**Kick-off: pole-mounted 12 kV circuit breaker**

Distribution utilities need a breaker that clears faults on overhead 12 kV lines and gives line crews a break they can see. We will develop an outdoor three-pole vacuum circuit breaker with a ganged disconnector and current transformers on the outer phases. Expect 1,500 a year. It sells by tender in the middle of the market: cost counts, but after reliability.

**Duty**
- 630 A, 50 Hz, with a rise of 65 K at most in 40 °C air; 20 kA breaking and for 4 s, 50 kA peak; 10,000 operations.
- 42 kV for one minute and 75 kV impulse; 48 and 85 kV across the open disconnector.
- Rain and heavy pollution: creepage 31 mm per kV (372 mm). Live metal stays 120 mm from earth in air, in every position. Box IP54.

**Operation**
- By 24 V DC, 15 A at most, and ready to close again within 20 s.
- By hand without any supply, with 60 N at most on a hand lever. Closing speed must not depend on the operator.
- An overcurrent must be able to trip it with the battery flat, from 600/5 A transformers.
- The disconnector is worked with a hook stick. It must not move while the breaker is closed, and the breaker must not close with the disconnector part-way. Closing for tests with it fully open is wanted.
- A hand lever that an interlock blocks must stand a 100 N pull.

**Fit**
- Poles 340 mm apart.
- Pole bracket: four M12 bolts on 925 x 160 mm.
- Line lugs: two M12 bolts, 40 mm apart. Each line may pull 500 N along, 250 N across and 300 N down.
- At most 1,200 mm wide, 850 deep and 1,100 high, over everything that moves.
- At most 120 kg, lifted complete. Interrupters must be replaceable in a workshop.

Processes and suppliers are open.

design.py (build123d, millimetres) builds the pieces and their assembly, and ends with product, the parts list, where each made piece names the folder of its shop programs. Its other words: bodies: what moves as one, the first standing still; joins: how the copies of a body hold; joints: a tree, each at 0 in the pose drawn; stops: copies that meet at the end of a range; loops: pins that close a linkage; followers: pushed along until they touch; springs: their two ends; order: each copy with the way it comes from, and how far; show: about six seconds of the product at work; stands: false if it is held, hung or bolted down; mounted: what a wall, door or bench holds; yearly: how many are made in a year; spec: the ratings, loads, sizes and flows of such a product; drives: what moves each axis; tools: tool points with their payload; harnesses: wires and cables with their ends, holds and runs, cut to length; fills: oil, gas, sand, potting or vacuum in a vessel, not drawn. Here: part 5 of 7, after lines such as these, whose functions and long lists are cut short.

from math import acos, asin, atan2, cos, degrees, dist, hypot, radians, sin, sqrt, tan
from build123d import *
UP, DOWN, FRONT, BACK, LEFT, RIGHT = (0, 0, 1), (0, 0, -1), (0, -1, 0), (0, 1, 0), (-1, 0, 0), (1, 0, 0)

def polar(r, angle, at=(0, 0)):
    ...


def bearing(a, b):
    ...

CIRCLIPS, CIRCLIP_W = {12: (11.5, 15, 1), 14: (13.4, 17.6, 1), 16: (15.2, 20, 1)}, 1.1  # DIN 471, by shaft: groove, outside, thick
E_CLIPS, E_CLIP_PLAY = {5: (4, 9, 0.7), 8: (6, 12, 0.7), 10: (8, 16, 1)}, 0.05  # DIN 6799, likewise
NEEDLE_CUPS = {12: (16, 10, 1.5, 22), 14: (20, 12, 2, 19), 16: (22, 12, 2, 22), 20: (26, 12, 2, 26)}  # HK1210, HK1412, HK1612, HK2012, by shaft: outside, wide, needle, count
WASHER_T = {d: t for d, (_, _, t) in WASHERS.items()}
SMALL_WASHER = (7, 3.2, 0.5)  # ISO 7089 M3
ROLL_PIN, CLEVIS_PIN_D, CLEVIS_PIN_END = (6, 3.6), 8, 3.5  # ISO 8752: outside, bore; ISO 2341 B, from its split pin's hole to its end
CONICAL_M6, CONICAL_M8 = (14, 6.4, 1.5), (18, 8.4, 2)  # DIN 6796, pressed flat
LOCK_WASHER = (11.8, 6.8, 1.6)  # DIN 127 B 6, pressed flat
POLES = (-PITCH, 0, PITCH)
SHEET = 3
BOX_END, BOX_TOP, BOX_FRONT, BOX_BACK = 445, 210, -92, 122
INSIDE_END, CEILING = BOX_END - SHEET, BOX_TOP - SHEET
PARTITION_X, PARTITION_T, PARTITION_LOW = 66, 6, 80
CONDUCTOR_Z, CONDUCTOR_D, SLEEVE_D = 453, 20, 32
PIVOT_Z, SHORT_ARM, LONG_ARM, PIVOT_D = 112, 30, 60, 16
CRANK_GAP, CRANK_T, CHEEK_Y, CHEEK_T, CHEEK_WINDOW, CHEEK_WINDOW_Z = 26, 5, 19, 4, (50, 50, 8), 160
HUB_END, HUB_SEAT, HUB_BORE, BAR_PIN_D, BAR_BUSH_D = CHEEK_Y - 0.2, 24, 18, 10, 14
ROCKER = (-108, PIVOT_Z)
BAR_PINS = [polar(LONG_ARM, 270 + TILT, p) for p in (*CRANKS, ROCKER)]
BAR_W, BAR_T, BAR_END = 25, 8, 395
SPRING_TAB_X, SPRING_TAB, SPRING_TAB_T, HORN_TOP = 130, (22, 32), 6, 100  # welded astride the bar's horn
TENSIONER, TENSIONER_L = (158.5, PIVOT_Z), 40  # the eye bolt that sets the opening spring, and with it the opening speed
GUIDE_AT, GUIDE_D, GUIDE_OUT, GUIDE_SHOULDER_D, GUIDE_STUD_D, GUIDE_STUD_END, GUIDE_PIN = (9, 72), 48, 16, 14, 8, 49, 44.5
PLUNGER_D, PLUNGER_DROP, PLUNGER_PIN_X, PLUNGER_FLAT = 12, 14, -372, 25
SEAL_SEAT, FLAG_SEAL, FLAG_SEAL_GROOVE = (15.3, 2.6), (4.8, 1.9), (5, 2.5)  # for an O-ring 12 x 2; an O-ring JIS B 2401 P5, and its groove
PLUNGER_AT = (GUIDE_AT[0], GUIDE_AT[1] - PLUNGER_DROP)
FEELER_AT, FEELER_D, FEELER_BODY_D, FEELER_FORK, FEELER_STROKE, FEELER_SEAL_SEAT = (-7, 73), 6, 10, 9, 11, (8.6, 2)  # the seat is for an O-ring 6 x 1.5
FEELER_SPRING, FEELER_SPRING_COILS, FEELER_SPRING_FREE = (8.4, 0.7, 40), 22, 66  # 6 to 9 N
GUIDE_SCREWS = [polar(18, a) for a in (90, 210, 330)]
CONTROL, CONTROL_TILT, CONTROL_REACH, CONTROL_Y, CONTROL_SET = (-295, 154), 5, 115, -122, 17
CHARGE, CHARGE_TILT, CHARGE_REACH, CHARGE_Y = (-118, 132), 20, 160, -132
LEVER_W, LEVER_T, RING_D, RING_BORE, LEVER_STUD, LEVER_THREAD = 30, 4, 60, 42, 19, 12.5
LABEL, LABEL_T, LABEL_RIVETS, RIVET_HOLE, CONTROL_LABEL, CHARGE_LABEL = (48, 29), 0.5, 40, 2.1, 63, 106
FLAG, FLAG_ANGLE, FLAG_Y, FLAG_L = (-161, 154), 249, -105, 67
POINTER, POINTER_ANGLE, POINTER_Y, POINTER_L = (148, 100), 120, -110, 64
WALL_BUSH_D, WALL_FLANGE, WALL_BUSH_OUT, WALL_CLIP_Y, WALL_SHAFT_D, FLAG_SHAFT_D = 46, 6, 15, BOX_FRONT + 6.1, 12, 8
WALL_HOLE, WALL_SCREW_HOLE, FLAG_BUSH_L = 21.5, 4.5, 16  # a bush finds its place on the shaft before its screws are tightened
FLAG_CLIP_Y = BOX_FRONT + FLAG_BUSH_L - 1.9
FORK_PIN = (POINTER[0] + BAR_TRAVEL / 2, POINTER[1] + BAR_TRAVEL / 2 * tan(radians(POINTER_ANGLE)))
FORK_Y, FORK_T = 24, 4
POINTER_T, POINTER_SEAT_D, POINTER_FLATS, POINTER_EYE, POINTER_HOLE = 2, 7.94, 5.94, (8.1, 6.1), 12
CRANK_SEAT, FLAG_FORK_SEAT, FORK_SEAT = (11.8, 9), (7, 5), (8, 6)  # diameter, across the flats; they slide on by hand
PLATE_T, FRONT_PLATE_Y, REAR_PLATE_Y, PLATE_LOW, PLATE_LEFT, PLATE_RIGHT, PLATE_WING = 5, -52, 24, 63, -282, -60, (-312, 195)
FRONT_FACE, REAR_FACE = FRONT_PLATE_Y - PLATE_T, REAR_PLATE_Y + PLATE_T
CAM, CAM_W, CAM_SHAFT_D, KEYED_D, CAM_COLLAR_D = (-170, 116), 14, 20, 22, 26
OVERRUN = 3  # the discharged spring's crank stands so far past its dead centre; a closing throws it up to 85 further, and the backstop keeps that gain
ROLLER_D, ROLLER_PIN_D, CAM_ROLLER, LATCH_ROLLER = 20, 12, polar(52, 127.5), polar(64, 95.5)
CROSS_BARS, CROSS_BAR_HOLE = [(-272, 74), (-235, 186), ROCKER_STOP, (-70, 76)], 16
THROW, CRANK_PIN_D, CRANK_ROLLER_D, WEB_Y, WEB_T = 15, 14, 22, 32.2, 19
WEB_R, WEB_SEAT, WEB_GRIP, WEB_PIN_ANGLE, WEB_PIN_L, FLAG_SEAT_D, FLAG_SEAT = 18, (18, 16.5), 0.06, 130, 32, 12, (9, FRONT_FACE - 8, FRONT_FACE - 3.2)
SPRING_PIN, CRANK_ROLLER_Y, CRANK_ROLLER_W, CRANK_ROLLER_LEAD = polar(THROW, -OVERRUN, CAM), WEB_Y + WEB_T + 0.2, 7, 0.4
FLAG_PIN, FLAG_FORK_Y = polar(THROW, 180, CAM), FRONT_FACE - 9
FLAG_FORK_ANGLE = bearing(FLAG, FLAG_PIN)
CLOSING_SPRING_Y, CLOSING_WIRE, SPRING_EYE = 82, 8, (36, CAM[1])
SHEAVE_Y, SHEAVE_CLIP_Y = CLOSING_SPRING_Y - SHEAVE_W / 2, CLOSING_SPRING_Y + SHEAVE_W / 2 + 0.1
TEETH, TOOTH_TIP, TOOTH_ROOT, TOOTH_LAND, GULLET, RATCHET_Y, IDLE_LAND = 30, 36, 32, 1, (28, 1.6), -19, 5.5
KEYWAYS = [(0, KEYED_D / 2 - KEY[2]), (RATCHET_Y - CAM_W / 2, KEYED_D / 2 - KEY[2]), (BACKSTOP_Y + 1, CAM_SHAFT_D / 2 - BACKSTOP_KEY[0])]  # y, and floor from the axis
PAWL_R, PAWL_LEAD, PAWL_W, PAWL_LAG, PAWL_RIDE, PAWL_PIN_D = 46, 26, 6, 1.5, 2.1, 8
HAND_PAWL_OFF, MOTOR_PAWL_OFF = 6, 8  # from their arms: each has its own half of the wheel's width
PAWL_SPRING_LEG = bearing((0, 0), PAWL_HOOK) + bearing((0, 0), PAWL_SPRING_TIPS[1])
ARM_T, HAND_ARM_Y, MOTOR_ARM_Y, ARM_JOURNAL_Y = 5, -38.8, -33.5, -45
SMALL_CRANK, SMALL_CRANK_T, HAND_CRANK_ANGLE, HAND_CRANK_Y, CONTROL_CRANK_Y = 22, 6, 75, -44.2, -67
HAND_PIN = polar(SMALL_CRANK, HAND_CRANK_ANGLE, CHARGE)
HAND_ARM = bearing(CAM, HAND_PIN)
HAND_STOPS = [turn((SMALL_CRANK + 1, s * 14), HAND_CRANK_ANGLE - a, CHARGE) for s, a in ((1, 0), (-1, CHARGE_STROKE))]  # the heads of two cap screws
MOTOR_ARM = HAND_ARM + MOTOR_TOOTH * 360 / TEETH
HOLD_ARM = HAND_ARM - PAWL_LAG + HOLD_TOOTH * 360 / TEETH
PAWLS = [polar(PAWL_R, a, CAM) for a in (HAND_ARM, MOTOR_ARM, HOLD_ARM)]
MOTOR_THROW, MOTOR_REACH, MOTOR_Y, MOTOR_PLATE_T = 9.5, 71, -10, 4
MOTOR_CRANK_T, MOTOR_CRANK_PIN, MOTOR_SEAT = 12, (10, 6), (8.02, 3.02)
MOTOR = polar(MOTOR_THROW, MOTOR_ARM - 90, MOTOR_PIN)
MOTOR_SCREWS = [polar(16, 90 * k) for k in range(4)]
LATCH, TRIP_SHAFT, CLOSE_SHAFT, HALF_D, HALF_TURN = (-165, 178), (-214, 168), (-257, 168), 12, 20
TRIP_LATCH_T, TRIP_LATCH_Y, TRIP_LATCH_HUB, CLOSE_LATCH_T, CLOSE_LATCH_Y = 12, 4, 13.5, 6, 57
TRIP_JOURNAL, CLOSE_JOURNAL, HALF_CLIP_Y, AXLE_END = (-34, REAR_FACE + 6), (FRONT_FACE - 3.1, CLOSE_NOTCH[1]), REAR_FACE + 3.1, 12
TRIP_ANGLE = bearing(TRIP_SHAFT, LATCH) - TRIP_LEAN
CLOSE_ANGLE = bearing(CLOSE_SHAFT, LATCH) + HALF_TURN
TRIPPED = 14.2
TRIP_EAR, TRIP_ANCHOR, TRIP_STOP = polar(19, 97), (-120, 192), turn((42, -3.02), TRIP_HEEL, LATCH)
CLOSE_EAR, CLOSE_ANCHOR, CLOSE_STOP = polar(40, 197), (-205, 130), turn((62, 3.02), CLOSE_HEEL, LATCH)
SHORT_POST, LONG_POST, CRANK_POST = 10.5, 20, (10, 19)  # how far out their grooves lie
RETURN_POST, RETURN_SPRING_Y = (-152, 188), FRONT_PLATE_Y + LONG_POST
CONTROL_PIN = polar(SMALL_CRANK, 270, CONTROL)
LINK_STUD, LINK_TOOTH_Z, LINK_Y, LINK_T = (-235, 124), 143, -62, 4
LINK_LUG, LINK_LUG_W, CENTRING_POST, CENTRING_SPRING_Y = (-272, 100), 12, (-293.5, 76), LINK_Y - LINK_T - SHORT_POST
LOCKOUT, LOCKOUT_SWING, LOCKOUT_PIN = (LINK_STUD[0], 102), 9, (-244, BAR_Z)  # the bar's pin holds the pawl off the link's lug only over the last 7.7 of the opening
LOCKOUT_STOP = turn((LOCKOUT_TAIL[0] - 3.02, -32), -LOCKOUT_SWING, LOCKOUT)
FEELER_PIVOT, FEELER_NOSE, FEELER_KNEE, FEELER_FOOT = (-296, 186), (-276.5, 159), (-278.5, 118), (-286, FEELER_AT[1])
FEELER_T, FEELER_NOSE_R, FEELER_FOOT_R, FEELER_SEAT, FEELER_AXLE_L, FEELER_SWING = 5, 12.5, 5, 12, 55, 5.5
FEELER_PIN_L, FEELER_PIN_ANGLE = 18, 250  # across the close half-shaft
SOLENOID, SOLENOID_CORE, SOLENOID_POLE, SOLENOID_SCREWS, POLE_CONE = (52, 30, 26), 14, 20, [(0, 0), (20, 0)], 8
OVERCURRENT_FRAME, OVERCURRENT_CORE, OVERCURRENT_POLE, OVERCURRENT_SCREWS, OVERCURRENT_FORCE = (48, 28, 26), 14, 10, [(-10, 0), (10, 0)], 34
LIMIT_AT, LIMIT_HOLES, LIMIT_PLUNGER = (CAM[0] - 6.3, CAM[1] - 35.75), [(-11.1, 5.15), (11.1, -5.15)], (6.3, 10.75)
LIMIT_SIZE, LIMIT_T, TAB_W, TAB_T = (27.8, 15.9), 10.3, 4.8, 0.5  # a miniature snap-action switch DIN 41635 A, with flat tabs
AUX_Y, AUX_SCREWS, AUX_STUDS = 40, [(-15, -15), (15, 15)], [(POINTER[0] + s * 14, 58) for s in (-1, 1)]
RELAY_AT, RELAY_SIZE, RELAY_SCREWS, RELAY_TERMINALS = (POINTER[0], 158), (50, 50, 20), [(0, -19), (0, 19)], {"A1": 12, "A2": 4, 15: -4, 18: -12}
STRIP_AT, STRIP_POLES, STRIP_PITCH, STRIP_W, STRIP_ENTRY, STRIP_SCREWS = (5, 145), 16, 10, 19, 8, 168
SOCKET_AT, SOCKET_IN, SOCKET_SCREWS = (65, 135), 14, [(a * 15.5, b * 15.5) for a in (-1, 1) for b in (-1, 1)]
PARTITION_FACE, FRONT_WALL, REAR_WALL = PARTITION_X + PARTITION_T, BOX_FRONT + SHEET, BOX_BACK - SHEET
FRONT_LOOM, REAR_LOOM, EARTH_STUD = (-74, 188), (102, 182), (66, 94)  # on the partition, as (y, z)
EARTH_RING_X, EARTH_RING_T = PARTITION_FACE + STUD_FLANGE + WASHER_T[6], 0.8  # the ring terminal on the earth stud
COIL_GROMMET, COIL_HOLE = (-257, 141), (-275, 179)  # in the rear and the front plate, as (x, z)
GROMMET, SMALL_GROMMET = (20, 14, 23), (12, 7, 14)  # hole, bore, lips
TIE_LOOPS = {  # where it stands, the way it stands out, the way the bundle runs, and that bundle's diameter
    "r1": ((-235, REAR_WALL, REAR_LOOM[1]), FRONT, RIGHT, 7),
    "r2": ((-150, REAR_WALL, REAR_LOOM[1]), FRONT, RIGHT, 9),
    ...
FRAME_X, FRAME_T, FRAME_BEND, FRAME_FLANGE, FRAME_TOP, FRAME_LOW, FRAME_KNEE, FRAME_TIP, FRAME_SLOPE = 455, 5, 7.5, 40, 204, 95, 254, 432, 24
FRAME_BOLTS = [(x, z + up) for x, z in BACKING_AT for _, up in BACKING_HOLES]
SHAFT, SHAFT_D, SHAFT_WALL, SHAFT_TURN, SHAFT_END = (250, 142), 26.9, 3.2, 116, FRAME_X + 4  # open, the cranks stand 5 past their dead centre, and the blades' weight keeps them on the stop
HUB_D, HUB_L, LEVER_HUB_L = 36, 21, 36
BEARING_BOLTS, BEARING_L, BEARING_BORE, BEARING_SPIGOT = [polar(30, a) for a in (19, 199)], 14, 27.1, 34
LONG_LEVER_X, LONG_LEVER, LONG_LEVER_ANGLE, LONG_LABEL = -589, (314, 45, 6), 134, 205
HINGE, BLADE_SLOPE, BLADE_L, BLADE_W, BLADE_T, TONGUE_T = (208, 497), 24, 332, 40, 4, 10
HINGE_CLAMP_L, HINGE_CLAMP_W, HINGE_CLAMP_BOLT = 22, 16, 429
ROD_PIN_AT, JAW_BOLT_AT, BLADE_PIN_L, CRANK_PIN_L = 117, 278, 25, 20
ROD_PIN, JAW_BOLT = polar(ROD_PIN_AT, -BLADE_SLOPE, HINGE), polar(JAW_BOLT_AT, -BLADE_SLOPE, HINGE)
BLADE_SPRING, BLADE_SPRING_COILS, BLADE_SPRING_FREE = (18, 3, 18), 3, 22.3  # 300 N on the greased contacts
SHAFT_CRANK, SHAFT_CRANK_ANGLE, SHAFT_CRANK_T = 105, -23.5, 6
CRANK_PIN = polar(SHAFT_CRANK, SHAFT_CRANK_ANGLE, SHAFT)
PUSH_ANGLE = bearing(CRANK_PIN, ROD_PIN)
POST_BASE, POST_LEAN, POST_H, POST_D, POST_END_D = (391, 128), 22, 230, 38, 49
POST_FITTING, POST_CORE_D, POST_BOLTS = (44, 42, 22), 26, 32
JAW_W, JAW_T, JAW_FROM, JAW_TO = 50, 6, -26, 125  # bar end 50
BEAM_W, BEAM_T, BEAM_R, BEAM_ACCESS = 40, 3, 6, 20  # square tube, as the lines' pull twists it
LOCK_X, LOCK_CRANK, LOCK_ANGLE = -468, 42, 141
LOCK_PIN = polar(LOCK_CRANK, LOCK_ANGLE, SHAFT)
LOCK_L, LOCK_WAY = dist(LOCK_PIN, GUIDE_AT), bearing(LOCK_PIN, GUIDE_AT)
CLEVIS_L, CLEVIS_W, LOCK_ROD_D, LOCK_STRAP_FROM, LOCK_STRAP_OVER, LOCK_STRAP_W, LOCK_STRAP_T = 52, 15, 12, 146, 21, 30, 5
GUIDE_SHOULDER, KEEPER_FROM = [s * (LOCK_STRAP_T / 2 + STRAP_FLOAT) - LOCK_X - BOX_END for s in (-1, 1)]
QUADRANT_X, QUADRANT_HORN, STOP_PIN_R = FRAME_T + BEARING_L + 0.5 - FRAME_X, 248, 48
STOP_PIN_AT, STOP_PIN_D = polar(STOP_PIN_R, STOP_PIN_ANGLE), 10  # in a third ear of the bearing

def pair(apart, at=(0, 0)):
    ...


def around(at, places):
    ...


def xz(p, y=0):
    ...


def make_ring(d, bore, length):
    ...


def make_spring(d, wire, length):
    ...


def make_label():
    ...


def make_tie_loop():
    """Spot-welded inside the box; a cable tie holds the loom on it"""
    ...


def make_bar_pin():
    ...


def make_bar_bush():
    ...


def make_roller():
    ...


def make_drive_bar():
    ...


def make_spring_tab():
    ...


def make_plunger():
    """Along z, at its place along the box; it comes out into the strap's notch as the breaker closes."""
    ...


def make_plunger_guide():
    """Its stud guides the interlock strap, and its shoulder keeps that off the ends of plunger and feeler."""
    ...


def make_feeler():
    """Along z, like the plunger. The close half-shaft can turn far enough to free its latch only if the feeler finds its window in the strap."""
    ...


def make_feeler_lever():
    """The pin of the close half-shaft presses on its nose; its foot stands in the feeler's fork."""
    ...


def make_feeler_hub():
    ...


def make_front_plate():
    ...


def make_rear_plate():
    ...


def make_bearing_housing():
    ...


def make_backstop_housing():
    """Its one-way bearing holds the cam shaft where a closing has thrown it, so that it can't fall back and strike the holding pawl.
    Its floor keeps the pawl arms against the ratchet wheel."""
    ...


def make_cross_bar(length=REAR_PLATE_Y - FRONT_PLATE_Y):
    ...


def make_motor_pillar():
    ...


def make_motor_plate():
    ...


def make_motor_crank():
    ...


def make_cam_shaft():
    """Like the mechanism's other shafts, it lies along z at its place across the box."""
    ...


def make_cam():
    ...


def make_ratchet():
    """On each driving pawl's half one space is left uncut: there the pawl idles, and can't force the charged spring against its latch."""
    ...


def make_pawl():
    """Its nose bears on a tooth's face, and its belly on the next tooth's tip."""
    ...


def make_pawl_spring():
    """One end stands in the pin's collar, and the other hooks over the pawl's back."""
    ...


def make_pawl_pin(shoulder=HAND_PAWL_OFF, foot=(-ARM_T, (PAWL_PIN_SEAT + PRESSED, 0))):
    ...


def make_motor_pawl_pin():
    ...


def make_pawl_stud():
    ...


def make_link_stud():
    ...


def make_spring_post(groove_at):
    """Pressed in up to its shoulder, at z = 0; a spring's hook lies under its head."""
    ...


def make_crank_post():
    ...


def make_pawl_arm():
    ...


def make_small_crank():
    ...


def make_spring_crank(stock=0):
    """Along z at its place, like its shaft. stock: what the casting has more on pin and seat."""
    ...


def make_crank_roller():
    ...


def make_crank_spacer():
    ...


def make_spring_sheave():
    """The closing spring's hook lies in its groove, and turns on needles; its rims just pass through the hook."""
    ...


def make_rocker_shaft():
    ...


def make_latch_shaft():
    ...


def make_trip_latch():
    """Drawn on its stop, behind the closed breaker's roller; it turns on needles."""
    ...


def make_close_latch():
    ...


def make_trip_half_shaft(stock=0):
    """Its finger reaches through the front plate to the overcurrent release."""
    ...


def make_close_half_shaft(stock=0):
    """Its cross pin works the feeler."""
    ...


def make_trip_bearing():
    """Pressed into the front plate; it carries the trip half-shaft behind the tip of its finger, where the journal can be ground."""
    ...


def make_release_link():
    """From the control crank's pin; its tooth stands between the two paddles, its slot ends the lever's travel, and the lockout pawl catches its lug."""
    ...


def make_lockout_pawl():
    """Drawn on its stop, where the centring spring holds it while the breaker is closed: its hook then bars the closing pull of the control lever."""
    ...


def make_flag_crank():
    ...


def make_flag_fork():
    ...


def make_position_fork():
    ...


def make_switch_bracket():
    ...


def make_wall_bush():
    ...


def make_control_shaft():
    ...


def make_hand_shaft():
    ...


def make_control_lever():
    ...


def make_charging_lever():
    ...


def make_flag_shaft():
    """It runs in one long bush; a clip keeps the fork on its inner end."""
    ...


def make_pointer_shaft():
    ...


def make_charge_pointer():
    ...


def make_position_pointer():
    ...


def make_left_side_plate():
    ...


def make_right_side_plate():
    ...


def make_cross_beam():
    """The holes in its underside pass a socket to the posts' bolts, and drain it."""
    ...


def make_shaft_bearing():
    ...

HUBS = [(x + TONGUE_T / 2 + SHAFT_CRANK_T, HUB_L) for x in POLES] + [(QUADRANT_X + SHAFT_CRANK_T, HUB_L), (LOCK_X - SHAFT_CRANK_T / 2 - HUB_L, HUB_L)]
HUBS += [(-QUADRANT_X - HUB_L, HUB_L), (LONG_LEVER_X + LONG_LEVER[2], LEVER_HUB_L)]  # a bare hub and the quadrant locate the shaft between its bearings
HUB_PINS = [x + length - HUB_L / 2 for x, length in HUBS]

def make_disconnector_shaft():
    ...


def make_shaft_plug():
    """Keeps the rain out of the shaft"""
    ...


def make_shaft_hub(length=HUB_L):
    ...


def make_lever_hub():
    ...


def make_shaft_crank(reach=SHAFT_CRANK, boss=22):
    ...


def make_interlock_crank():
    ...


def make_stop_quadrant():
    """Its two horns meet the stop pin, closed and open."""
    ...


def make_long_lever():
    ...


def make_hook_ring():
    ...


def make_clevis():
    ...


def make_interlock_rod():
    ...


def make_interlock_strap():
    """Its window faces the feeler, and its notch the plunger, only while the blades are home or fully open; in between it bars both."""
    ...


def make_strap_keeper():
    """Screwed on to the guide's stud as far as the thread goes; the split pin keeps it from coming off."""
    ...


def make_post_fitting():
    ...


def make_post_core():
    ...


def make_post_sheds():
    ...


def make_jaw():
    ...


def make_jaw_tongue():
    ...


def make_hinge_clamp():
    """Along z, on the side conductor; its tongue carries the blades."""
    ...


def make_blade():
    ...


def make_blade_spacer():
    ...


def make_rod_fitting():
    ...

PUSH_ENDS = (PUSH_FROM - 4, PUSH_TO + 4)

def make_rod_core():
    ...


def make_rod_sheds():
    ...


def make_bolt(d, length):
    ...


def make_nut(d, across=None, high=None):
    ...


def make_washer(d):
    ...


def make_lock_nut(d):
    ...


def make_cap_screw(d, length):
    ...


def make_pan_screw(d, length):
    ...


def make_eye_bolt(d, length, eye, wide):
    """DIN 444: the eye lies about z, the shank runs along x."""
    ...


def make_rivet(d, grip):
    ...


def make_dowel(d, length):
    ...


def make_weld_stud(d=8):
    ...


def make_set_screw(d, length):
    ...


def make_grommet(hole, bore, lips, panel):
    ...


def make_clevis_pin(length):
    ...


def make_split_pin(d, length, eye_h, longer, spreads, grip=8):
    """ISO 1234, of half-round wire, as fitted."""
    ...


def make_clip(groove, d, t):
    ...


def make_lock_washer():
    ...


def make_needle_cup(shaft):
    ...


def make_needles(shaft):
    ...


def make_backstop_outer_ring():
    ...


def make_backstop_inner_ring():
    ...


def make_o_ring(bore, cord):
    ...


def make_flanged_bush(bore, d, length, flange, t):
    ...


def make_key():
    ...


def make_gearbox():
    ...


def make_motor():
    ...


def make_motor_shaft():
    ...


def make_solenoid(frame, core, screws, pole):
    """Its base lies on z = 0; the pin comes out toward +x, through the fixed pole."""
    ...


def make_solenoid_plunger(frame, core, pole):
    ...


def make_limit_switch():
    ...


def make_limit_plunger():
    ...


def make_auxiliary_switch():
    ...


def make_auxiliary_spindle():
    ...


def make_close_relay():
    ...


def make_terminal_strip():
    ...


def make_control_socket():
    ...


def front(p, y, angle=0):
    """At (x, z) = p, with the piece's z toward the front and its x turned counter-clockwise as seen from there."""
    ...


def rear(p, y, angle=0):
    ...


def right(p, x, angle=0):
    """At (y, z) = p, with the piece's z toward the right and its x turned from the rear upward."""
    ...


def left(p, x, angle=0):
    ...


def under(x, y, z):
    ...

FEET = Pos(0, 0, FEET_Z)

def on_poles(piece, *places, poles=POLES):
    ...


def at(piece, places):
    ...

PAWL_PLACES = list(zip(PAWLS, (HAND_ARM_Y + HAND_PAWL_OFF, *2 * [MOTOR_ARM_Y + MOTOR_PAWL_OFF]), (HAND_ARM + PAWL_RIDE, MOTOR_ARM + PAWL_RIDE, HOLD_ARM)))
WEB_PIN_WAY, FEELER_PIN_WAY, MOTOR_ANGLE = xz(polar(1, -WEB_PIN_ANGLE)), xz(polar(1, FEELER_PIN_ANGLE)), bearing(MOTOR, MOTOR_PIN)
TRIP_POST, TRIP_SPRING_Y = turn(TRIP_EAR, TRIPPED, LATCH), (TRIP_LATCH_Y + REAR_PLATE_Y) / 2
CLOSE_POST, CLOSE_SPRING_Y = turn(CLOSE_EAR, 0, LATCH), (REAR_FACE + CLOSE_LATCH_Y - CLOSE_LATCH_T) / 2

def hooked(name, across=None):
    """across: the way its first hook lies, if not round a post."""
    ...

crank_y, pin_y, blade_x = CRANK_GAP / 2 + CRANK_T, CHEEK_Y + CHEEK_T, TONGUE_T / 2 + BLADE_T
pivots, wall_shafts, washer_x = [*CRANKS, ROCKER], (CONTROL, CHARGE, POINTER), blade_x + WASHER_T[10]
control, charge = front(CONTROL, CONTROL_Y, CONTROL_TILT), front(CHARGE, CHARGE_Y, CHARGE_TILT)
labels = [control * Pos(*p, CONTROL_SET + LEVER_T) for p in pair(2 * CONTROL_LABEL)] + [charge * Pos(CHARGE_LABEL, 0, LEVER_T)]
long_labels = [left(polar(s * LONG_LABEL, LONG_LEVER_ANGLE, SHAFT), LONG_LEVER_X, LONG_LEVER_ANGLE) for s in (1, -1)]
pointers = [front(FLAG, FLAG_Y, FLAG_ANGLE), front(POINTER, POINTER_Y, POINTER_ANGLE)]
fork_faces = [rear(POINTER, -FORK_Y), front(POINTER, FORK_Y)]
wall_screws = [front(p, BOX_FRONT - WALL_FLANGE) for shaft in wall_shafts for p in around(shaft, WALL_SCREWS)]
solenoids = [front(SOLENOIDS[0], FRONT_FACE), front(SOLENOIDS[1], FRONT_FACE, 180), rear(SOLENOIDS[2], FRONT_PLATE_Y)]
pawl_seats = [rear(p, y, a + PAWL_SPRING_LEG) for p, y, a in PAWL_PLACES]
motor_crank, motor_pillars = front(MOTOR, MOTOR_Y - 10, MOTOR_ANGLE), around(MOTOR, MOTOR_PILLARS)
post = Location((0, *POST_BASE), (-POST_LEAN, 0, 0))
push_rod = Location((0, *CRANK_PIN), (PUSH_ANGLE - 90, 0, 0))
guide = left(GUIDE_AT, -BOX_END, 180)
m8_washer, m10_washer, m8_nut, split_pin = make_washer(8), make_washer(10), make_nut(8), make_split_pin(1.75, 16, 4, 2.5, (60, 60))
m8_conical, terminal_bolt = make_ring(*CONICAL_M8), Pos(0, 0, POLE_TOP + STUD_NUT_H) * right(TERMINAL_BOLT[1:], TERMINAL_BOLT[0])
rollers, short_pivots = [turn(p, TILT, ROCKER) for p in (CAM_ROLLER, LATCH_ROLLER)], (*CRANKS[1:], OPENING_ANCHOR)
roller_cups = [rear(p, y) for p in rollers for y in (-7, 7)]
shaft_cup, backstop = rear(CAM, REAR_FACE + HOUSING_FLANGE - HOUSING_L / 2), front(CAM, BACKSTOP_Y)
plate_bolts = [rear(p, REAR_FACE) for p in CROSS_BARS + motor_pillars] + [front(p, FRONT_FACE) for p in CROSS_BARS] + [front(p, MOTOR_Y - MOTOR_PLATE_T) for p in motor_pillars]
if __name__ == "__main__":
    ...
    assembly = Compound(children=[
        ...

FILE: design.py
        *at(make_clip(*CIRCLIPS[PIVOT_D]), [place for p in short_pivots for place in (front(p, -pin_y), rear(p, pin_y))]
            + [front(ROCKER, -CHEEK_Y), front(LATCH, TRIP_LATCH_Y - TRIP_LATCH_T - 0.2)]),  # Circlip 16
        *at(make_roller(), [rear(p, 0.2 - CRANK_GAP / 2) for p in rollers]),  # Roller
        *at(make_needle_cup(ROLLER_PIN_D), roller_cups),  # Needle cup 12
        *at(make_needles(ROLLER_PIN_D), roller_cups),  # Needles 12
        *at(make_dowel(ROLLER_PIN_D, 2 * crank_y), [rear(p, -crank_y) for p in rollers]),  # Roller pin
        FEET * front((0, 0), BAR_T / 2) * make_drive_bar(),  # Drive bar-1
        *at(make_bar_bush(), [rear(p, 0.2 - CRANK_GAP / 2) for p in BAR_PINS]),  # Bar bush
        *at(make_bar_pin(), [rear(p, 0) for p in BAR_PINS]),  # Bar pin
        *at(make_clip(*E_CLIPS[BAR_PIN_D]), [place for p in BAR_PINS for place in (front(p, -crank_y), rear(p, crank_y))]),  # Bar clip
        FEET * rear(FORK_PIN, -30) * make_dowel(8, 60),  # Fork pin-1

        FEET * rear(LOCKOUT_PIN, LINK_Y - 2 * LINK_T) * make_dowel(8, 80),  # Lockout pin-1
        FEET * right(PLUNGER_AT, 0) * make_plunger(),  # Interlock plunger-1
        FEET * rear((PLUNGER_PIN_X, PLUNGER_AT[1]), -4) * make_dowel(6, 16),  # Plunger pin-1
        FEET * Location((-BOX_END - GUIDE_PIN, GUIDE_AT[0], GUIDE_AT[1] + GUIDE_STUD_D / 2 - 0.8), (0, 0, -90)) * make_split_pin(2.2, 25, 5, 2.5, (2, 90), 7.2),  # Guide split pin-1
        FEET * left(GUIDE_AT, -BOX_END - KEEPER_FROM) * make_strap_keeper(),  # Strap keeper-1
        FEET * guide * make_plunger_guide(),  # Plunger guide-1
        FEET * guide * Pos(0, -PLUNGER_DROP, 1.3) * make_o_ring(12, 2),  # Plunger seal-1
        *at(make_cap_screw(3, 16), [guide * Pos(*p, GUIDE_OUT - 4) for p in GUIDE_SCREWS]),  # Guide screw
        FEET * right(FEELER_AT, 0) * make_feeler(),  # Feeler-1
        FEET * left(FEELER_AT, -BOX_END - FEELER_SEAL_SEAT[1] / 2) * make_o_ring(FEELER_D, 1.5),  # Feeler seal-1
        FEET * right(FEELER_AT, -INSIDE_END) * make_spring(*FEELER_SPRING),  # Feeler spring-1
        FEET * front(FEELER_PIVOT, FEELER_AT[0] + FEELER_T / 2) * make_feeler_lever(),  # Feeler lever-1
        FEET * rear(FEELER_PIVOT, 0) * make_feeler_hub(),  # Feeler hub-1
        FEET * rear(FEELER_PIVOT, pin_y, 90) * make_clevis_pin(FEELER_AXLE_L),  # Feeler axle-1
        FEET * Plane(xz(polar(CLEVIS_PIN_D / 2, 180, FEELER_PIVOT), pin_y - FEELER_AXLE_L + CLEVIS_PIN_END), UP, LEFT).location * split_pin,  # Feeler split pin-1
        FEET * Plane(xz(polar(-HALF_D / 2, FEELER_PIN_ANGLE, CLOSE_SHAFT), FEELER_AT[0]), z_dir=FEELER_PIN_WAY).location * make_ring(*ROLL_PIN, FEELER_PIN_L),  # Feeler pin-1
        FEET * hooked("Opening spring"),  # Opening spring-1
        FEET * right((0, TENSIONER[1]), SPRING_TAB_X) * make_spring_tab(),  # Spring tab-1
        FEET * Location(xz(TENSIONER), (0, 0, 180)) * make_eye_bolt(8, TENSIONER_L, 18, 9),  # Tensioner-1
        FEET * left((0, TENSIONER[1]), SPRING_TAB_X) * m8_nut,  # Tensioner nut-1
        FEET * right((0, TENSIONER[1]), SPRING_TAB_X + SPRING_TAB_T) * make_nut(8, high=4),  # Tensioner lock nut-1

        FEET * make_front_plate(),  # Front plate-1
        FEET * make_rear_plate(),  # Rear plate-1
        *at(make_cross_bar(), [rear(p, FRONT_PLATE_Y) for p in CROSS_BARS]),  # Cross bar
        *at(make_motor_pillar(), [rear(p, MOTOR_Y) for p in motor_pillars]),  # Motor pillar
        *at(make_lock_washer(), plate_bolts),  # Plate washer
        *at(make_bolt(6, 16), [place * Pos(0, 0, LOCK_WASHER[2]) for place in plate_bolts]),  # Plate bolt
        FEET * rear(CAM, REAR_FACE) * make_bearing_housing(),  # Bearing housing-1
        FEET * shaft_cup * make_needle_cup(CAM_SHAFT_D),  # Needle cup 20-1
        FEET * shaft_cup * make_needles(CAM_SHAFT_D),  # Needles 20-1
        FEET * front(CAM, FRONT_FACE) * make_backstop_housing(),  # Backstop housing-1
        FEET * backstop * make_backstop_outer_ring(),  # Backstop outer ring-1
        FEET * backstop * make_backstop_inner_ring(),  # Backstop inner ring-1
        *at(make_flanged_bush(12, 18, 8, 24, 3), [front(p, FRONT_FACE) for p in (CLOSE_SHAFT, CHARGE)] + [rear(p, REAR_FACE) for p in (TRIP_SHAFT, CLOSE_SHAFT)]),  # Bush 12
        FEET * front(TRIP_SHAFT, FRONT_FACE) * make_trip_bearing(),  # Trip bearing-1
        FEET * rear(CONTROL, CONTROL_CRANK_Y + 0.2) * make_ring(12.04, 8, 16),  # Control bush-1
        FEET * front(FLAG, BOX_FRONT) * make_flanged_bush(FLAG_SHAFT_D, 12, FLAG_BUSH_L, 16, 2),  # Flag bush-1
        FEET * rear(CAM, 0) * make_cam_shaft(),  # Cam shaft-1
        FEET * front(CAM, CAM_W / 2) * make_cam(),  # Cam-1
        FEET * front(CAM, RATCHET_Y) * make_ratchet(),  # Ratchet wheel-1
        *at(make_key(), [right((y, CAM[1]), CAM[0] + floor) for y, floor in KEYWAYS]),  # Key
        FEET * rear(CAM, 0, -OVERRUN) * make_spring_crank(),  # Spring crank-1
        FEET * Plane(xz(polar(-WEB_PIN_L / 2, -WEB_PIN_ANGLE, CAM), WEB_Y + WEB_SEAT[1] / 2), z_dir=WEB_PIN_WAY).location * make_ring(*ROLL_PIN, WEB_PIN_L),  # Web pin-1
        FEET * rear(SPRING_PIN, CRANK_ROLLER_Y) * make_crank_roller(),  # Crank roller-1
        FEET * rear(SPRING_PIN, CRANK_ROLLER_Y + CRANK_ROLLER_W + 0.1) * make_crank_spacer(),  # Crank spacer-1
        FEET * rear(SPRING_PIN, SHEAVE_Y) * make_spring_sheave(),  # Spring sheave-1
        FEET * rear(SPRING_PIN, CLOSING_SPRING_Y) * make_needle_cup(CRANK_PIN_D),  # Needle cup 14-1
        FEET * rear(SPRING_PIN, CLOSING_SPRING_Y) * make_needles(CRANK_PIN_D),  # Needles 14-1
        FEET * rear(SPRING_PIN, SHEAVE_CLIP_Y) * make_clip(*CIRCLIPS[CRANK_PIN_D]),  # Circlip 14-1
        FEET * hooked("Closing spring"),  # Closing spring-1
        FEET * Pos(xz(SPRING_EYE, CLOSING_SPRING_Y)) * make_eye_bolt(12, 50, 25, 14),  # Spring eye bolt-1
        *at(make_nut(12), [left((CLOSING_SPRING_Y, CAM[1]), PARTITION_X), right((CLOSING_SPRING_Y, CAM[1]), PARTITION_FACE)]),  # Eye bolt nut
        *at(make_pawl_arm(), [front(CAM, HAND_ARM_Y, HAND_ARM), front(CAM, MOTOR_ARM_Y, MOTOR_ARM)]),  # Pawl arm
        *at(make_pawl(), [front(p, y + PAWL_W + 0.1, a) for p, y, a in PAWL_PLACES]),  # Pawl
        *at(make_pawl_spring(), pawl_seats),  # Pawl spring
        FEET * pawl_seats[0] * Pos(0, 0, -HAND_PAWL_OFF) * make_pawl_pin(),  # Pawl pin-1
        FEET * pawl_seats[1] * Pos(0, 0, -MOTOR_PAWL_OFF) * make_motor_pawl_pin(),  # Motor pawl pin-1
        FEET * rear(PAWLS[2], FRONT_PLATE_Y, HOLD_ARM + PAWL_SPRING_LEG) * make_pawl_stud(),  # Pawl stud-1
        *at(make_link_stud(), [front(p, FRONT_FACE) for p in (LINK_STUD, LOCKOUT)]),  # Link stud
        *at(make_clip(*E_CLIPS[PAWL_PIN_D]), [place * Pos(0, 0, PAWL_W + 0.2) for place in pawl_seats]
            + [front(LINK_STUD, LINK_Y - LINK_T - 0.1), rear(FLAG, FLAG_CLIP_Y), front(LOCKOUT, LINK_Y - LINK_T - 0.1)]),  # Small clip
        *at(make_small_crank(), [front(CHARGE, HAND_CRANK_Y, HAND_CRANK_ANGLE), front(CONTROL, CONTROL_CRANK_Y, 270)]),  # Small crank
        *at(make_crank_post(), [rear(HAND_PIN, RETURN_SPRING_Y - CRANK_POST[1]), front(CONTROL_PIN, CENTRING_SPRING_Y + CRANK_POST[1])]),  # Crank post
        FEET * front(FLAG_PIN, FLAG_SEAT[2]) * make_dowel(6, 12),  # Dowel 6-1
        *at(make_cap_screw(6, 16), [rear(p, FRONT_PLATE_Y) for p in HAND_STOPS]),  # Stop screw
        *at(make_lock_nut(6), [front(p, FRONT_FACE) for p in HAND_STOPS]),  # Stop nut
        *at(make_lock_nut(8), [front(PAWLS[2], FRONT_FACE), rear(LINK_STUD, FRONT_PLATE_Y), rear(LOCKOUT, FRONT_PLATE_Y)]),  # Plate nut
        FEET * hooked("Hand return spring"),  # Hand return spring-1
        FEET * hooked("Centring spring"),  # Centring spring-1
        FEET * front(MOTOR, MOTOR_Y) * make_motor_plate(),  # Motor plate-1
        FEET * front(MOTOR, MOTOR_Y, 45) * make_gearbox(),  # Gearbox-1
        FEET * front(MOTOR, MOTOR_Y, 45) * make_motor(),  # Charging motor-1
        FEET * front(MOTOR, MOTOR_Y, MOTOR_ANGLE) * make_motor_shaft(),  # Gear motor shaft-1
        FEET * motor_crank * make_motor_crank(),  # Motor crank-1
        FEET * motor_crank * right((0, MOTOR_CRANK_T / 2), 13) * make_set_screw(5, 10),  # Crank set screw-1
        *at(make_pan_screw(4, 10), [front(p, MOTOR_Y - MOTOR_PLATE_T) for p in around(MOTOR, MOTOR_SCREWS)]),  # Motor screw
        FEET * rear(ROCKER, 0) * make_rocker_shaft(),  # Rocker shaft-1
        FEET * rear(LATCH, 0) * make_latch_shaft(),  # Latch shaft-1
        FEET * front(LATCH, TRIP_LATCH_Y, TRIPPED) * make_trip_latch(),  # Trip latch-1
        FEET * rear(LATCH, TRIP_LATCH_Y - TRIP_LATCH_T / 2) * make_needle_cup(PIVOT_D),  # Needle cup 16-1
        FEET * rear(LATCH, TRIP_LATCH_Y - TRIP_LATCH_T / 2) * make_needles(PIVOT_D),  # Needles 16-1
        FEET * front(LATCH, CLOSE_LATCH_Y) * make_close_latch(),  # Close latch-1
        FEET * front(TRIP_SHAFT, 0, TRIP_ANGLE) * make_trip_half_shaft(),  # Trip half shaft-1
        FEET * front(CLOSE_SHAFT, 0, CLOSE_ANGLE) * make_close_half_shaft(),  # Close half shaft-1
        *at(make_clip(*CIRCLIPS[HALF_D]), [rear(TRIP_SHAFT, HALF_CLIP_Y), rear(CLOSE_SHAFT, HALF_CLIP_Y), front(LATCH, CLOSE_LATCH_Y - CLOSE_LATCH_T - 0.1),
                                           rear(LATCH, CLOSE_LATCH_Y + 0.1), *[rear(p, WALL_CLIP_Y) for p in wall_shafts]]),  # Circlip 12
        FEET * front(CONTROL_PIN, LINK_Y) * make_release_link(),  # Release link-1
        FEET * front(LOCKOUT, LINK_Y, LOCKOUT_SWING) * make_lockout_pawl(),  # Lockout pawl-1
        FEET * front(LOCKOUT_STOP, FRONT_PLATE_Y) * make_dowel(6, 16),  # Pawl stop-1
        *at(make_spring_post(SHORT_POST), [rear(TRIP_POST, TRIP_LATCH_Y), front(CLOSE_POST, CLOSE_LATCH_Y - CLOSE_LATCH_T), front(TRIP_ANCHOR, REAR_PLATE_Y),
                                           rear(CLOSE_ANCHOR, REAR_FACE), front(CENTRING_POST, LINK_Y - LINK_T)]),  # Spring post
        FEET * rear(RETURN_POST, FRONT_PLATE_Y) * make_spring_post(LONG_POST),  # Return post-1
        *at(make_dowel(6, 35), [rear(CLOSE_STOP, REAR_PLATE_Y), front(TRIP_STOP, REAR_FACE)]),  # Latch stop
        FEET * hooked("Paddle spring", BACK),  # Paddle spring-1
        FEET * hooked("Trip latch spring"),  # Trip latch spring-1
        FEET * hooked("Close latch spring"),  # Close latch spring-1
        *at(make_solenoid(SOLENOID, SOLENOID_CORE, SOLENOID_SCREWS, SOLENOID_POLE), solenoids[:2]),  # Solenoid
        *at(make_solenoid_plunger(SOLENOID, SOLENOID_CORE, SOLENOID_POLE), solenoids[:2]),  # Solenoid plunger
        FEET * solenoids[2] * make_solenoid(OVERCURRENT_FRAME, OVERCURRENT_CORE, OVERCURRENT_SCREWS, OVERCURRENT_POLE),  # Overcurrent release-1
        FEET * solenoids[2] * make_solenoid_plunger(OVERCURRENT_FRAME, OVERCURRENT_CORE, OVERCURRENT_POLE),  # Overcurrent plunger-1
        *at(make_pan_screw(3, 8), [place * under(*p, -PLATE_T) for place, screws in zip(solenoids, (SOLENOID_SCREWS, SOLENOID_SCREWS, OVERCURRENT_SCREWS)) for p in screws]),  # Solenoid screw
        FEET * front(LIMIT_AT, REAR_FACE + LIMIT_T) * make_limit_switch(),  # Limit switch-1
        FEET * front(LIMIT_AT, REAR_FACE + LIMIT_T) * make_limit_plunger(),  # Limit switch plunger-1
        *at(make_pan_screw(3, 20), [rear(p, REAR_FACE + LIMIT_T) for p in around(LIMIT_AT, LIMIT_HOLES)]),  # Limit switch screw
        *at(make_washer(3), [front(p, REAR_PLATE_Y) for p in around(LIMIT_AT, LIMIT_HOLES)]),  # Setting washer
        *at(make_nut(3), [front(p, REAR_PLATE_Y - WASHER_T[3]) for p in around(LIMIT_AT, LIMIT_HOLES)]),  # Setting nut
        FEET * front(CAM, FLAG_SEAT[2]) * make_flag_crank(),  # Flag crank-1
        FEET * front(FLAG, FLAG_FORK_Y, FLAG_FORK_ANGLE) * make_flag_fork(),  # Flag fork-1
        FEET * rear(FLAG, FLAG_FORK_Y) * make_clip(*E_CLIPS[FLAG_FORK_SEAT[1]]),  # Fork clip-1

        *at(make_wall_bush(), [front(p, BOX_FRONT) for p in wall_shafts]),  # Wall bush
        *at(make_o_ring(12, 2), [front(p, BOX_FRONT - WALL_BUSH_OUT + 1.6) for p in wall_shafts]),  # Shaft seal
        *at(make_ring(*SMALL_WASHER), wall_screws),  # Wall bush washer
        *at(make_pan_screw(3, 10), [place * Pos(0, 0, SMALL_WASHER[2]) for place in wall_screws]),  # Wall bush screw
        FEET * front(CONTROL, 0, CONTROL_TILT) * make_control_shaft(),  # Control shaft-1
        FEET * front(CHARGE, 0, CHARGE_TILT) * make_hand_shaft(),  # Hand shaft-1
        FEET * control * make_control_lever(),  # Control lever-1
        FEET * charge * make_charging_lever(),  # Charging lever-1
        *at(m10_washer, [place * Pos(0, 0, LEVER_T) for place in (control, charge)]),  # Lever washer
        *at(make_lock_nut(10), [place * Pos(0, 0, LEVER_T + WASHER_T[10]) for place in (control, charge)]),  # Lever nut
        *at(make_label(), labels),  # Lever label
        *at(make_rivet(2, LEVER_T + LABEL_T), [place * Pos(*p, LABEL_T) for place in labels for p in pair(LABEL_RIVETS)]),  # Label rivet
        FEET * front(FLAG, 0, FLAG_ANGLE) * make_flag_shaft(),  # Flag shaft-1
        FEET * front(FLAG, FRONT_WALL - FLAG_SEAL_GROOVE[1] / 2) * make_o_ring(*FLAG_SEAL),  # Flag seal-1
        FEET * front(POINTER, 0, POINTER_ANGLE) * make_pointer_shaft(),  # Pointer shaft-1
        FEET * pointers[0] * make_charge_pointer(),  # Charge pointer-1
        FEET * pointers[1] * make_position_pointer(),  # Position pointer-1
        *at(make_washer(4), [place * Pos(0, 0, POINTER_T) for place in pointers]),  # Pointer washer
        *at(make_pan_screw(4, 10), [place * Pos(0, 0, POINTER_T + WASHER_T[4]) for place in pointers]),  # Pointer screw
        *at(make_position_fork(), [front(POINTER, y, POINTER_ANGLE + 180) for y in (-FORK_Y, FORK_Y + FORK_T)]),  # Position fork
        *at(make_washer(4), fork_faces),  # Fork washer
        *at(make_bolt(4, 10), [place * Pos(0, 0, WASHER_T[4]) for place in fork_faces]),  # Fork bolt
        FEET * make_switch_bracket(),  # Switch bracket-1
        FEET * front(POINTER, AUX_Y) * make_auxiliary_switch(),  # Auxiliary switch-1
        FEET * front(POINTER, AUX_Y, POINTER_ANGLE) * make_auxiliary_spindle(),  # Auxiliary spindle-1
        *at(make_pan_screw(4, 10), [front(p, AUX_Y - SHEET) for p in around(POINTER, AUX_SCREWS)]),  # Auxiliary screw
        FEET * front(RELAY_AT, AUX_Y - SHEET) * make_close_relay(),  # Close relay-1
        *at(make_pan_screw(4, 25), [front(p, AUX_Y - SHEET - RELAY_SIZE[2]) for p in around(RELAY_AT, RELAY_SCREWS)]),  # Relay screw
        FEET * right(STRIP_AT, PARTITION_FACE) * make_terminal_strip(),  # Terminal strip-1
        *at(make_pan_screw(3, 8), [right(p, PARTITION_FACE + 4) for p in pair(STRIP_SCREWS, STRIP_AT)]),  # Strip screw
        FEET * right(SOCKET_AT, BOX_END) * make_control_socket(),  # Control socket-1
        *at(make_pan_screw(3, 8), [right(p, BOX_END + 3) for p in around(SOCKET_AT, SOCKET_SCREWS)]),  # Socket screw
        *at(make_tie_loop(), [Plane(foot, along, out).location for foot, out, along, _ in TIE_LOOPS.values()]),  # Tie loop
        *at(make_grommet(*GROMMET, PARTITION_T), [right(p, PARTITION_X) for p in (FRONT_LOOM, REAR_LOOM)]),  # Grommet
        FEET * rear(COIL_GROMMET, REAR_PLATE_Y) * make_grommet(*SMALL_GROMMET, PLATE_T),  # Coil grommet-1
        FEET * right(EARTH_STUD, PARTITION_FACE) * make_weld_stud(6),  # Earth stud-1
        *at(make_washer(6), [right(EARTH_STUD, x) for x in (EARTH_RING_X - WASHER_T[6], EARTH_RING_X + EARTH_RING_T)]),  # Earth stud washer
        FEET * right(EARTH_STUD, EARTH_RING_X + EARTH_RING_T + WASHER_T[6]) * make_lock_nut(6),  # Earth stud nut-1

        FEET * right((0, 0), -FRAME_X) * make_left_side_plate(),  # Left side plate-1
        FEET * right((0, 0), FRAME_X) * make_right_side_plate(),  # Right side plate-1
        FEET * post * make_cross_beam(),  # Cross beam-1
        *at(m10_washer, [rear(p, BOX_BACK + FRAME_T) for p in FRAME_BOLTS]),  # Frame washer
        *at(make_bolt(10, 25), [rear(p, BOX_BACK + FRAME_T + WASHER_T[10]) for p in FRAME_BOLTS]),  # Frame bolt
        FEET * right(*around(SHAFT, [STOP_PIN_AT]), FRAME_T - FRAME_X) * make_dowel(STOP_PIN_D, 22),  # Stop pin-1
        *at(make_shaft_bearing(), [right(SHAFT, FRAME_T - FRAME_X), left(SHAFT, FRAME_X - FRAME_T, 2 * bearing((0, 0), BEARING_BOLTS[0]))]),  # Shaft bearing
        *at(make_bolt(6, 16), [side(p, s * FRAME_X) for side, s in ((left, -1), (right, 1)) for p in around(SHAFT, BEARING_BOLTS)]),  # Bearing bolt
        FEET * right(SHAFT, 0, LONG_LEVER_ANGLE) * make_disconnector_shaft(),  # Disconnector shaft-1
        FEET * right(SHAFT, SHAFT_END) * make_shaft_plug(),  # Shaft plug-1
        *at(make_shaft_hub(), [right(SHAFT, x, LONG_LEVER_ANGLE) for x, _ in HUBS[:-1]]),  # Shaft hub
        FEET * right(SHAFT, HUBS[-1][0], LONG_LEVER_ANGLE) * make_lever_hub(),  # Lever hub-1
        *at(make_ring(*ROLL_PIN, HUB_D), [Plane((x, *polar(-HUB_D / 2, LONG_LEVER_ANGLE, SHAFT)), z_dir=(0, *polar(1, LONG_LEVER_ANGLE))).location for x in HUB_PINS]),  # Hub pin
        *on_poles(make_shaft_crank(), right(SHAFT, TONGUE_T / 2, SHAFT_CRANK_ANGLE)),  # Shaft crank
        FEET * right(SHAFT, QUADRANT_X) * make_stop_quadrant(),  # Stop quadrant-1
        FEET * right(SHAFT, LOCK_X - SHAFT_CRANK_T / 2, LOCK_ANGLE) * make_interlock_crank(),  # Interlock crank-1
        FEET * right(SHAFT, LONG_LEVER_X, LONG_LEVER_ANGLE) * make_long_lever(),  # Disconnector lever-1
        *at(make_hook_ring(), [right(polar(s * LONG_LEVER[0], LONG_LEVER_ANGLE, SHAFT), LONG_LEVER_X + LONG_LEVER[2] / 2) for s in (1, -1)]),  # Hook ring
        FEET * long_labels[0] * make_label(),  # Open label-1
        FEET * long_labels[1] * make_label(),  # Close label-1
        *at(make_rivet(2, LONG_LEVER[2] + LABEL_T), [place * Pos(*p, LABEL_T) for place in long_labels for p in pair(LABEL_RIVETS)]),  # Long rivet
        FEET * right(LOCK_PIN, LOCK_X, LOCK_WAY) * make_clevis(),  # Clevis-1
        FEET * Location((LOCK_X, *LOCK_PIN), (LOCK_WAY - 90, 0, 0)) * make_interlock_rod(),  # Interlock rod-1
        FEET * Location((LOCK_X, *polar(CLEVIS_L, LOCK_WAY, LOCK_PIN)), (LOCK_WAY - 90, 0, 30)) * make_nut(10),  # Clevis nut-1

        FEET * right(LOCK_PIN, LOCK_X, LOCK_WAY) * make_interlock_strap(),  # Interlock strap-1
        *on_poles(make_post_sheds(), post),  # Post sheds
        *on_poles(make_post_core(), post),  # Post core
        *on_poles(make_post_fitting(), post, post * under(0, 0, POST_H)),  # Post fitting
        *on_poles(make_bolt(8, 16), *[post * under(*p, -BEAM_T) for p in pair(POST_BOLTS)]),  # Post bolt
        *on_poles(make_jaw(), post * Pos(0, 0, POST_H)),  # Line pad
        *on_poles(make_jaw_tongue(), post * Pos(0, 0, POST_H + JAW_T)),  # Jaw tongue
        *on_poles(m8_conical, *[post * Pos(*p, POST_H + JAW_T) for p in pair(POST_BOLTS)]),  # Pad washer
        *on_poles(make_bolt(8, 20), *[post * Location((*p, POST_H + JAW_T + CONICAL_M8[2]), (0, 0, 30)) for p in pair(POST_BOLTS)]),  # Pad bolt
        *on_poles(make_hinge_clamp(), front((0, CONDUCTOR_Z), HINGE[0])),  # Hinge clamp
        *on_poles(make_bolt(8, 30), left((HINGE[0], HINGE_CLAMP_BOLT), -HINGE_CLAMP_W / 2)),  # Hinge clamp bolt
        *on_poles(m8_conical, right((HINGE[0], HINGE_CLAMP_BOLT), HINGE_CLAMP_W / 2)),  # Hinge clamp washer
        *on_poles(m8_nut, right((HINGE[0], HINGE_CLAMP_BOLT), HINGE_CLAMP_W / 2 + CONICAL_M8[2])),  # Hinge clamp nut
        *on_poles(make_blade(), *[right(HINGE, x, -BLADE_SLOPE) for x in (-blade_x, TONGUE_T / 2)]),  # Blade
        *on_poles(make_blade_spacer(), right(JAW_BOLT, 0.2 - TONGUE_T / 2)),  # Blade spacer
        *on_poles(make_bolt(10, 55), *[right(p, washer_x) for p in (HINGE, JAW_BOLT)]),  # Blade bolt
        *on_poles(m10_washer, *[left(p, x) for x in (washer_x, -blade_x, -washer_x - BLADE_SPRING[2]) for p in (HINGE, JAW_BOLT)]),  # Blade washer
        *on_poles(make_spring(*BLADE_SPRING), *[left(p, -washer_x) for p in (HINGE, JAW_BOLT)]),  # Blade spring
        *on_poles(make_lock_nut(10), *[left(p, -washer_x - BLADE_SPRING[2] - WASHER_T[10]) for p in (HINGE, JAW_BOLT)]),  # Blade nut
        *on_poles(make_rod_sheds(), push_rod),  # Push rod sheds
        *on_poles(make_rod_core(), push_rod),  # Push rod core
        *on_poles(make_rod_fitting(), push_rod * Pos(0, 0, PUSH_ENDS[0]), push_rod * under(0, 0, PUSH_ENDS[1])),  # Push rod fitting
        *on_poles(m8_nut, push_rod * under(0, 0, PUSH_ENDS[0]), push_rod * Pos(0, 0, PUSH_ENDS[1])),  # Push rod nut
        *on_poles(make_eye_bolt(8, 60, 18, 9), right(CRANK_PIN, 0, PUSH_ANGLE)),  # Lower eye bolt
        *on_poles(make_eye_bolt(8, 90, 18, 9), right(ROD_PIN, 0, PUSH_ANGLE + 180)),  # Upper eye bolt
        *on_poles(make_clevis_pin(BLADE_PIN_L), right(ROD_PIN, blade_x + 1)),  # Blade pin
        *on_poles(m8_washer, left(ROD_PIN, -blade_x)),  # Blade pin washer
        *at(make_clevis_pin(CRANK_PIN_L), [right(CRANK_PIN, x + TONGUE_T / 2 + SHAFT_CRANK_T) for x in POLES] + [left(LOCK_PIN, LOCK_X - CLEVIS_W / 2, LOCK_ANGLE)]),  # Crank pin
        *at(split_pin, [Location((x + blade_x + 1 - BLADE_PIN_L + CLEVIS_PIN_END, *polar(CLEVIS_PIN_D / 2, 90, ROD_PIN)), (0, 0, 90)) for x in POLES]
            + [Location((x + TONGUE_T / 2 + SHAFT_CRANK_T - CRANK_PIN_L + CLEVIS_PIN_END, *polar(CLEVIS_PIN_D / 2, 90, CRANK_PIN)), (0, 0, 90)) for x in POLES]
            + [Location((LOCK_X - CLEVIS_W / 2 + CRANK_PIN_L - CLEVIS_PIN_END, *polar(CLEVIS_PIN_D / 2, LOCK_ANGLE - 90, LOCK_PIN)), (LOCK_ANGLE - 180, 0, 90))]),  # Split pin
    ])


# ---------------------------------------------------------------- product: pieces
def made(material, finish, *names):
    return {name: {"folder": name.lower().replace(" ", "_"), "material": material, "finish": finish} for name in names}


def bought(what, *names, **more):
    return {name: {"bought": what, **more} for name in names}


def needle_bearing(shaft, cup_grams, needle_grams):
    d, wide = NEEDLE_CUPS[shaft][:2]
    what = f"drawn cup needle bearing HK{shaft}{wide}, {shaft} x {d} x {wide}"
    return (bought(what, f"Needle cup {shaft}", material="case-hardened sheet steel", finish="bright steel", grams=cup_grams)
            | bought(what, f"Needles {shaft}", material="bearing steel 100Cr6 needles in a steel cage", finish="bright steel", grams=needle_grams))


def thread(male, d, a, b, pitch=None):
    a, b = [(0, 0, p) if isinstance(p, (int, float)) else p for p in (a, b)]
    return {"male": male, "d": d, "pitch": pitch or {3: 0.5, 4: 0.7, 5: 0.8, 6: 1, 8: 1.25, 10: 1.5, 12: 1.75, 20: 1.5}[d], "from": a, "to": b}


def tapped(d, places, depth):
    return [thread(False, d, (*p, 0), (*p, depth)) for p in places]


GREY = "#55565a plastic"
BRONZE = {"material": "sintered bronze SINT-A50, oil-soaked", "finish": "bronze, brass-coloured"}
CLIP = {"material": "spring steel", "finish": "blackened spring steel", "flexible": True}
PLATED = {"material": "mild steel", "finish": "zinc steel"}
SPRUNG = {"material": "stainless spring steel 301", "finish": "stainless steel"}
STAINLESS = {"material": "stainless steel 304", "finish": "stainless steel"}  # fasteners that stand in the rain on stainless steel, brass or copper
PATCH = "with locking patch"  # an adhesive coat to DIN 267-27: it locks the thread, and seals it where it goes through the box's wall
GEAR_MOTOR = "planetary gear motor 42 mm, 24 V, 60 rpm, 5 N m"
RELEASE = "release solenoid 24 V DC, 200 W for 1 s, 55 N at the start of its stroke and 85 N at the end, frame 52 x 30 x 26, coned plunger 14, stroke 8, spring return"
OVERCURRENT = "overcurrent release solenoid 5 A AC, 220 VA for 1 s, 34 N, frame 48 x 28 x 26, coned plunger 14, stroke 8, spring return"
ONE_WAY = "sealed one-way ball bearing CSK20P with sprags and a keyway, 20 x 47 x 14, 50 N m"  # it runs free clockwise, as seen from the front
DAMPER = "short hydraulic shock absorber M25 x 1.5, stroke 8, 19.6 J at up to 3 m/s, spring return, with a stop face"
MICROSWITCH = "snap-action microswitch V3, plunger, 16 A 250 V, tabs 4.8"
AUXILIARY = "rotary auxiliary switch, 3 NO + 3 NC, 10 A 250 V, terminals 31 and 43 linked"
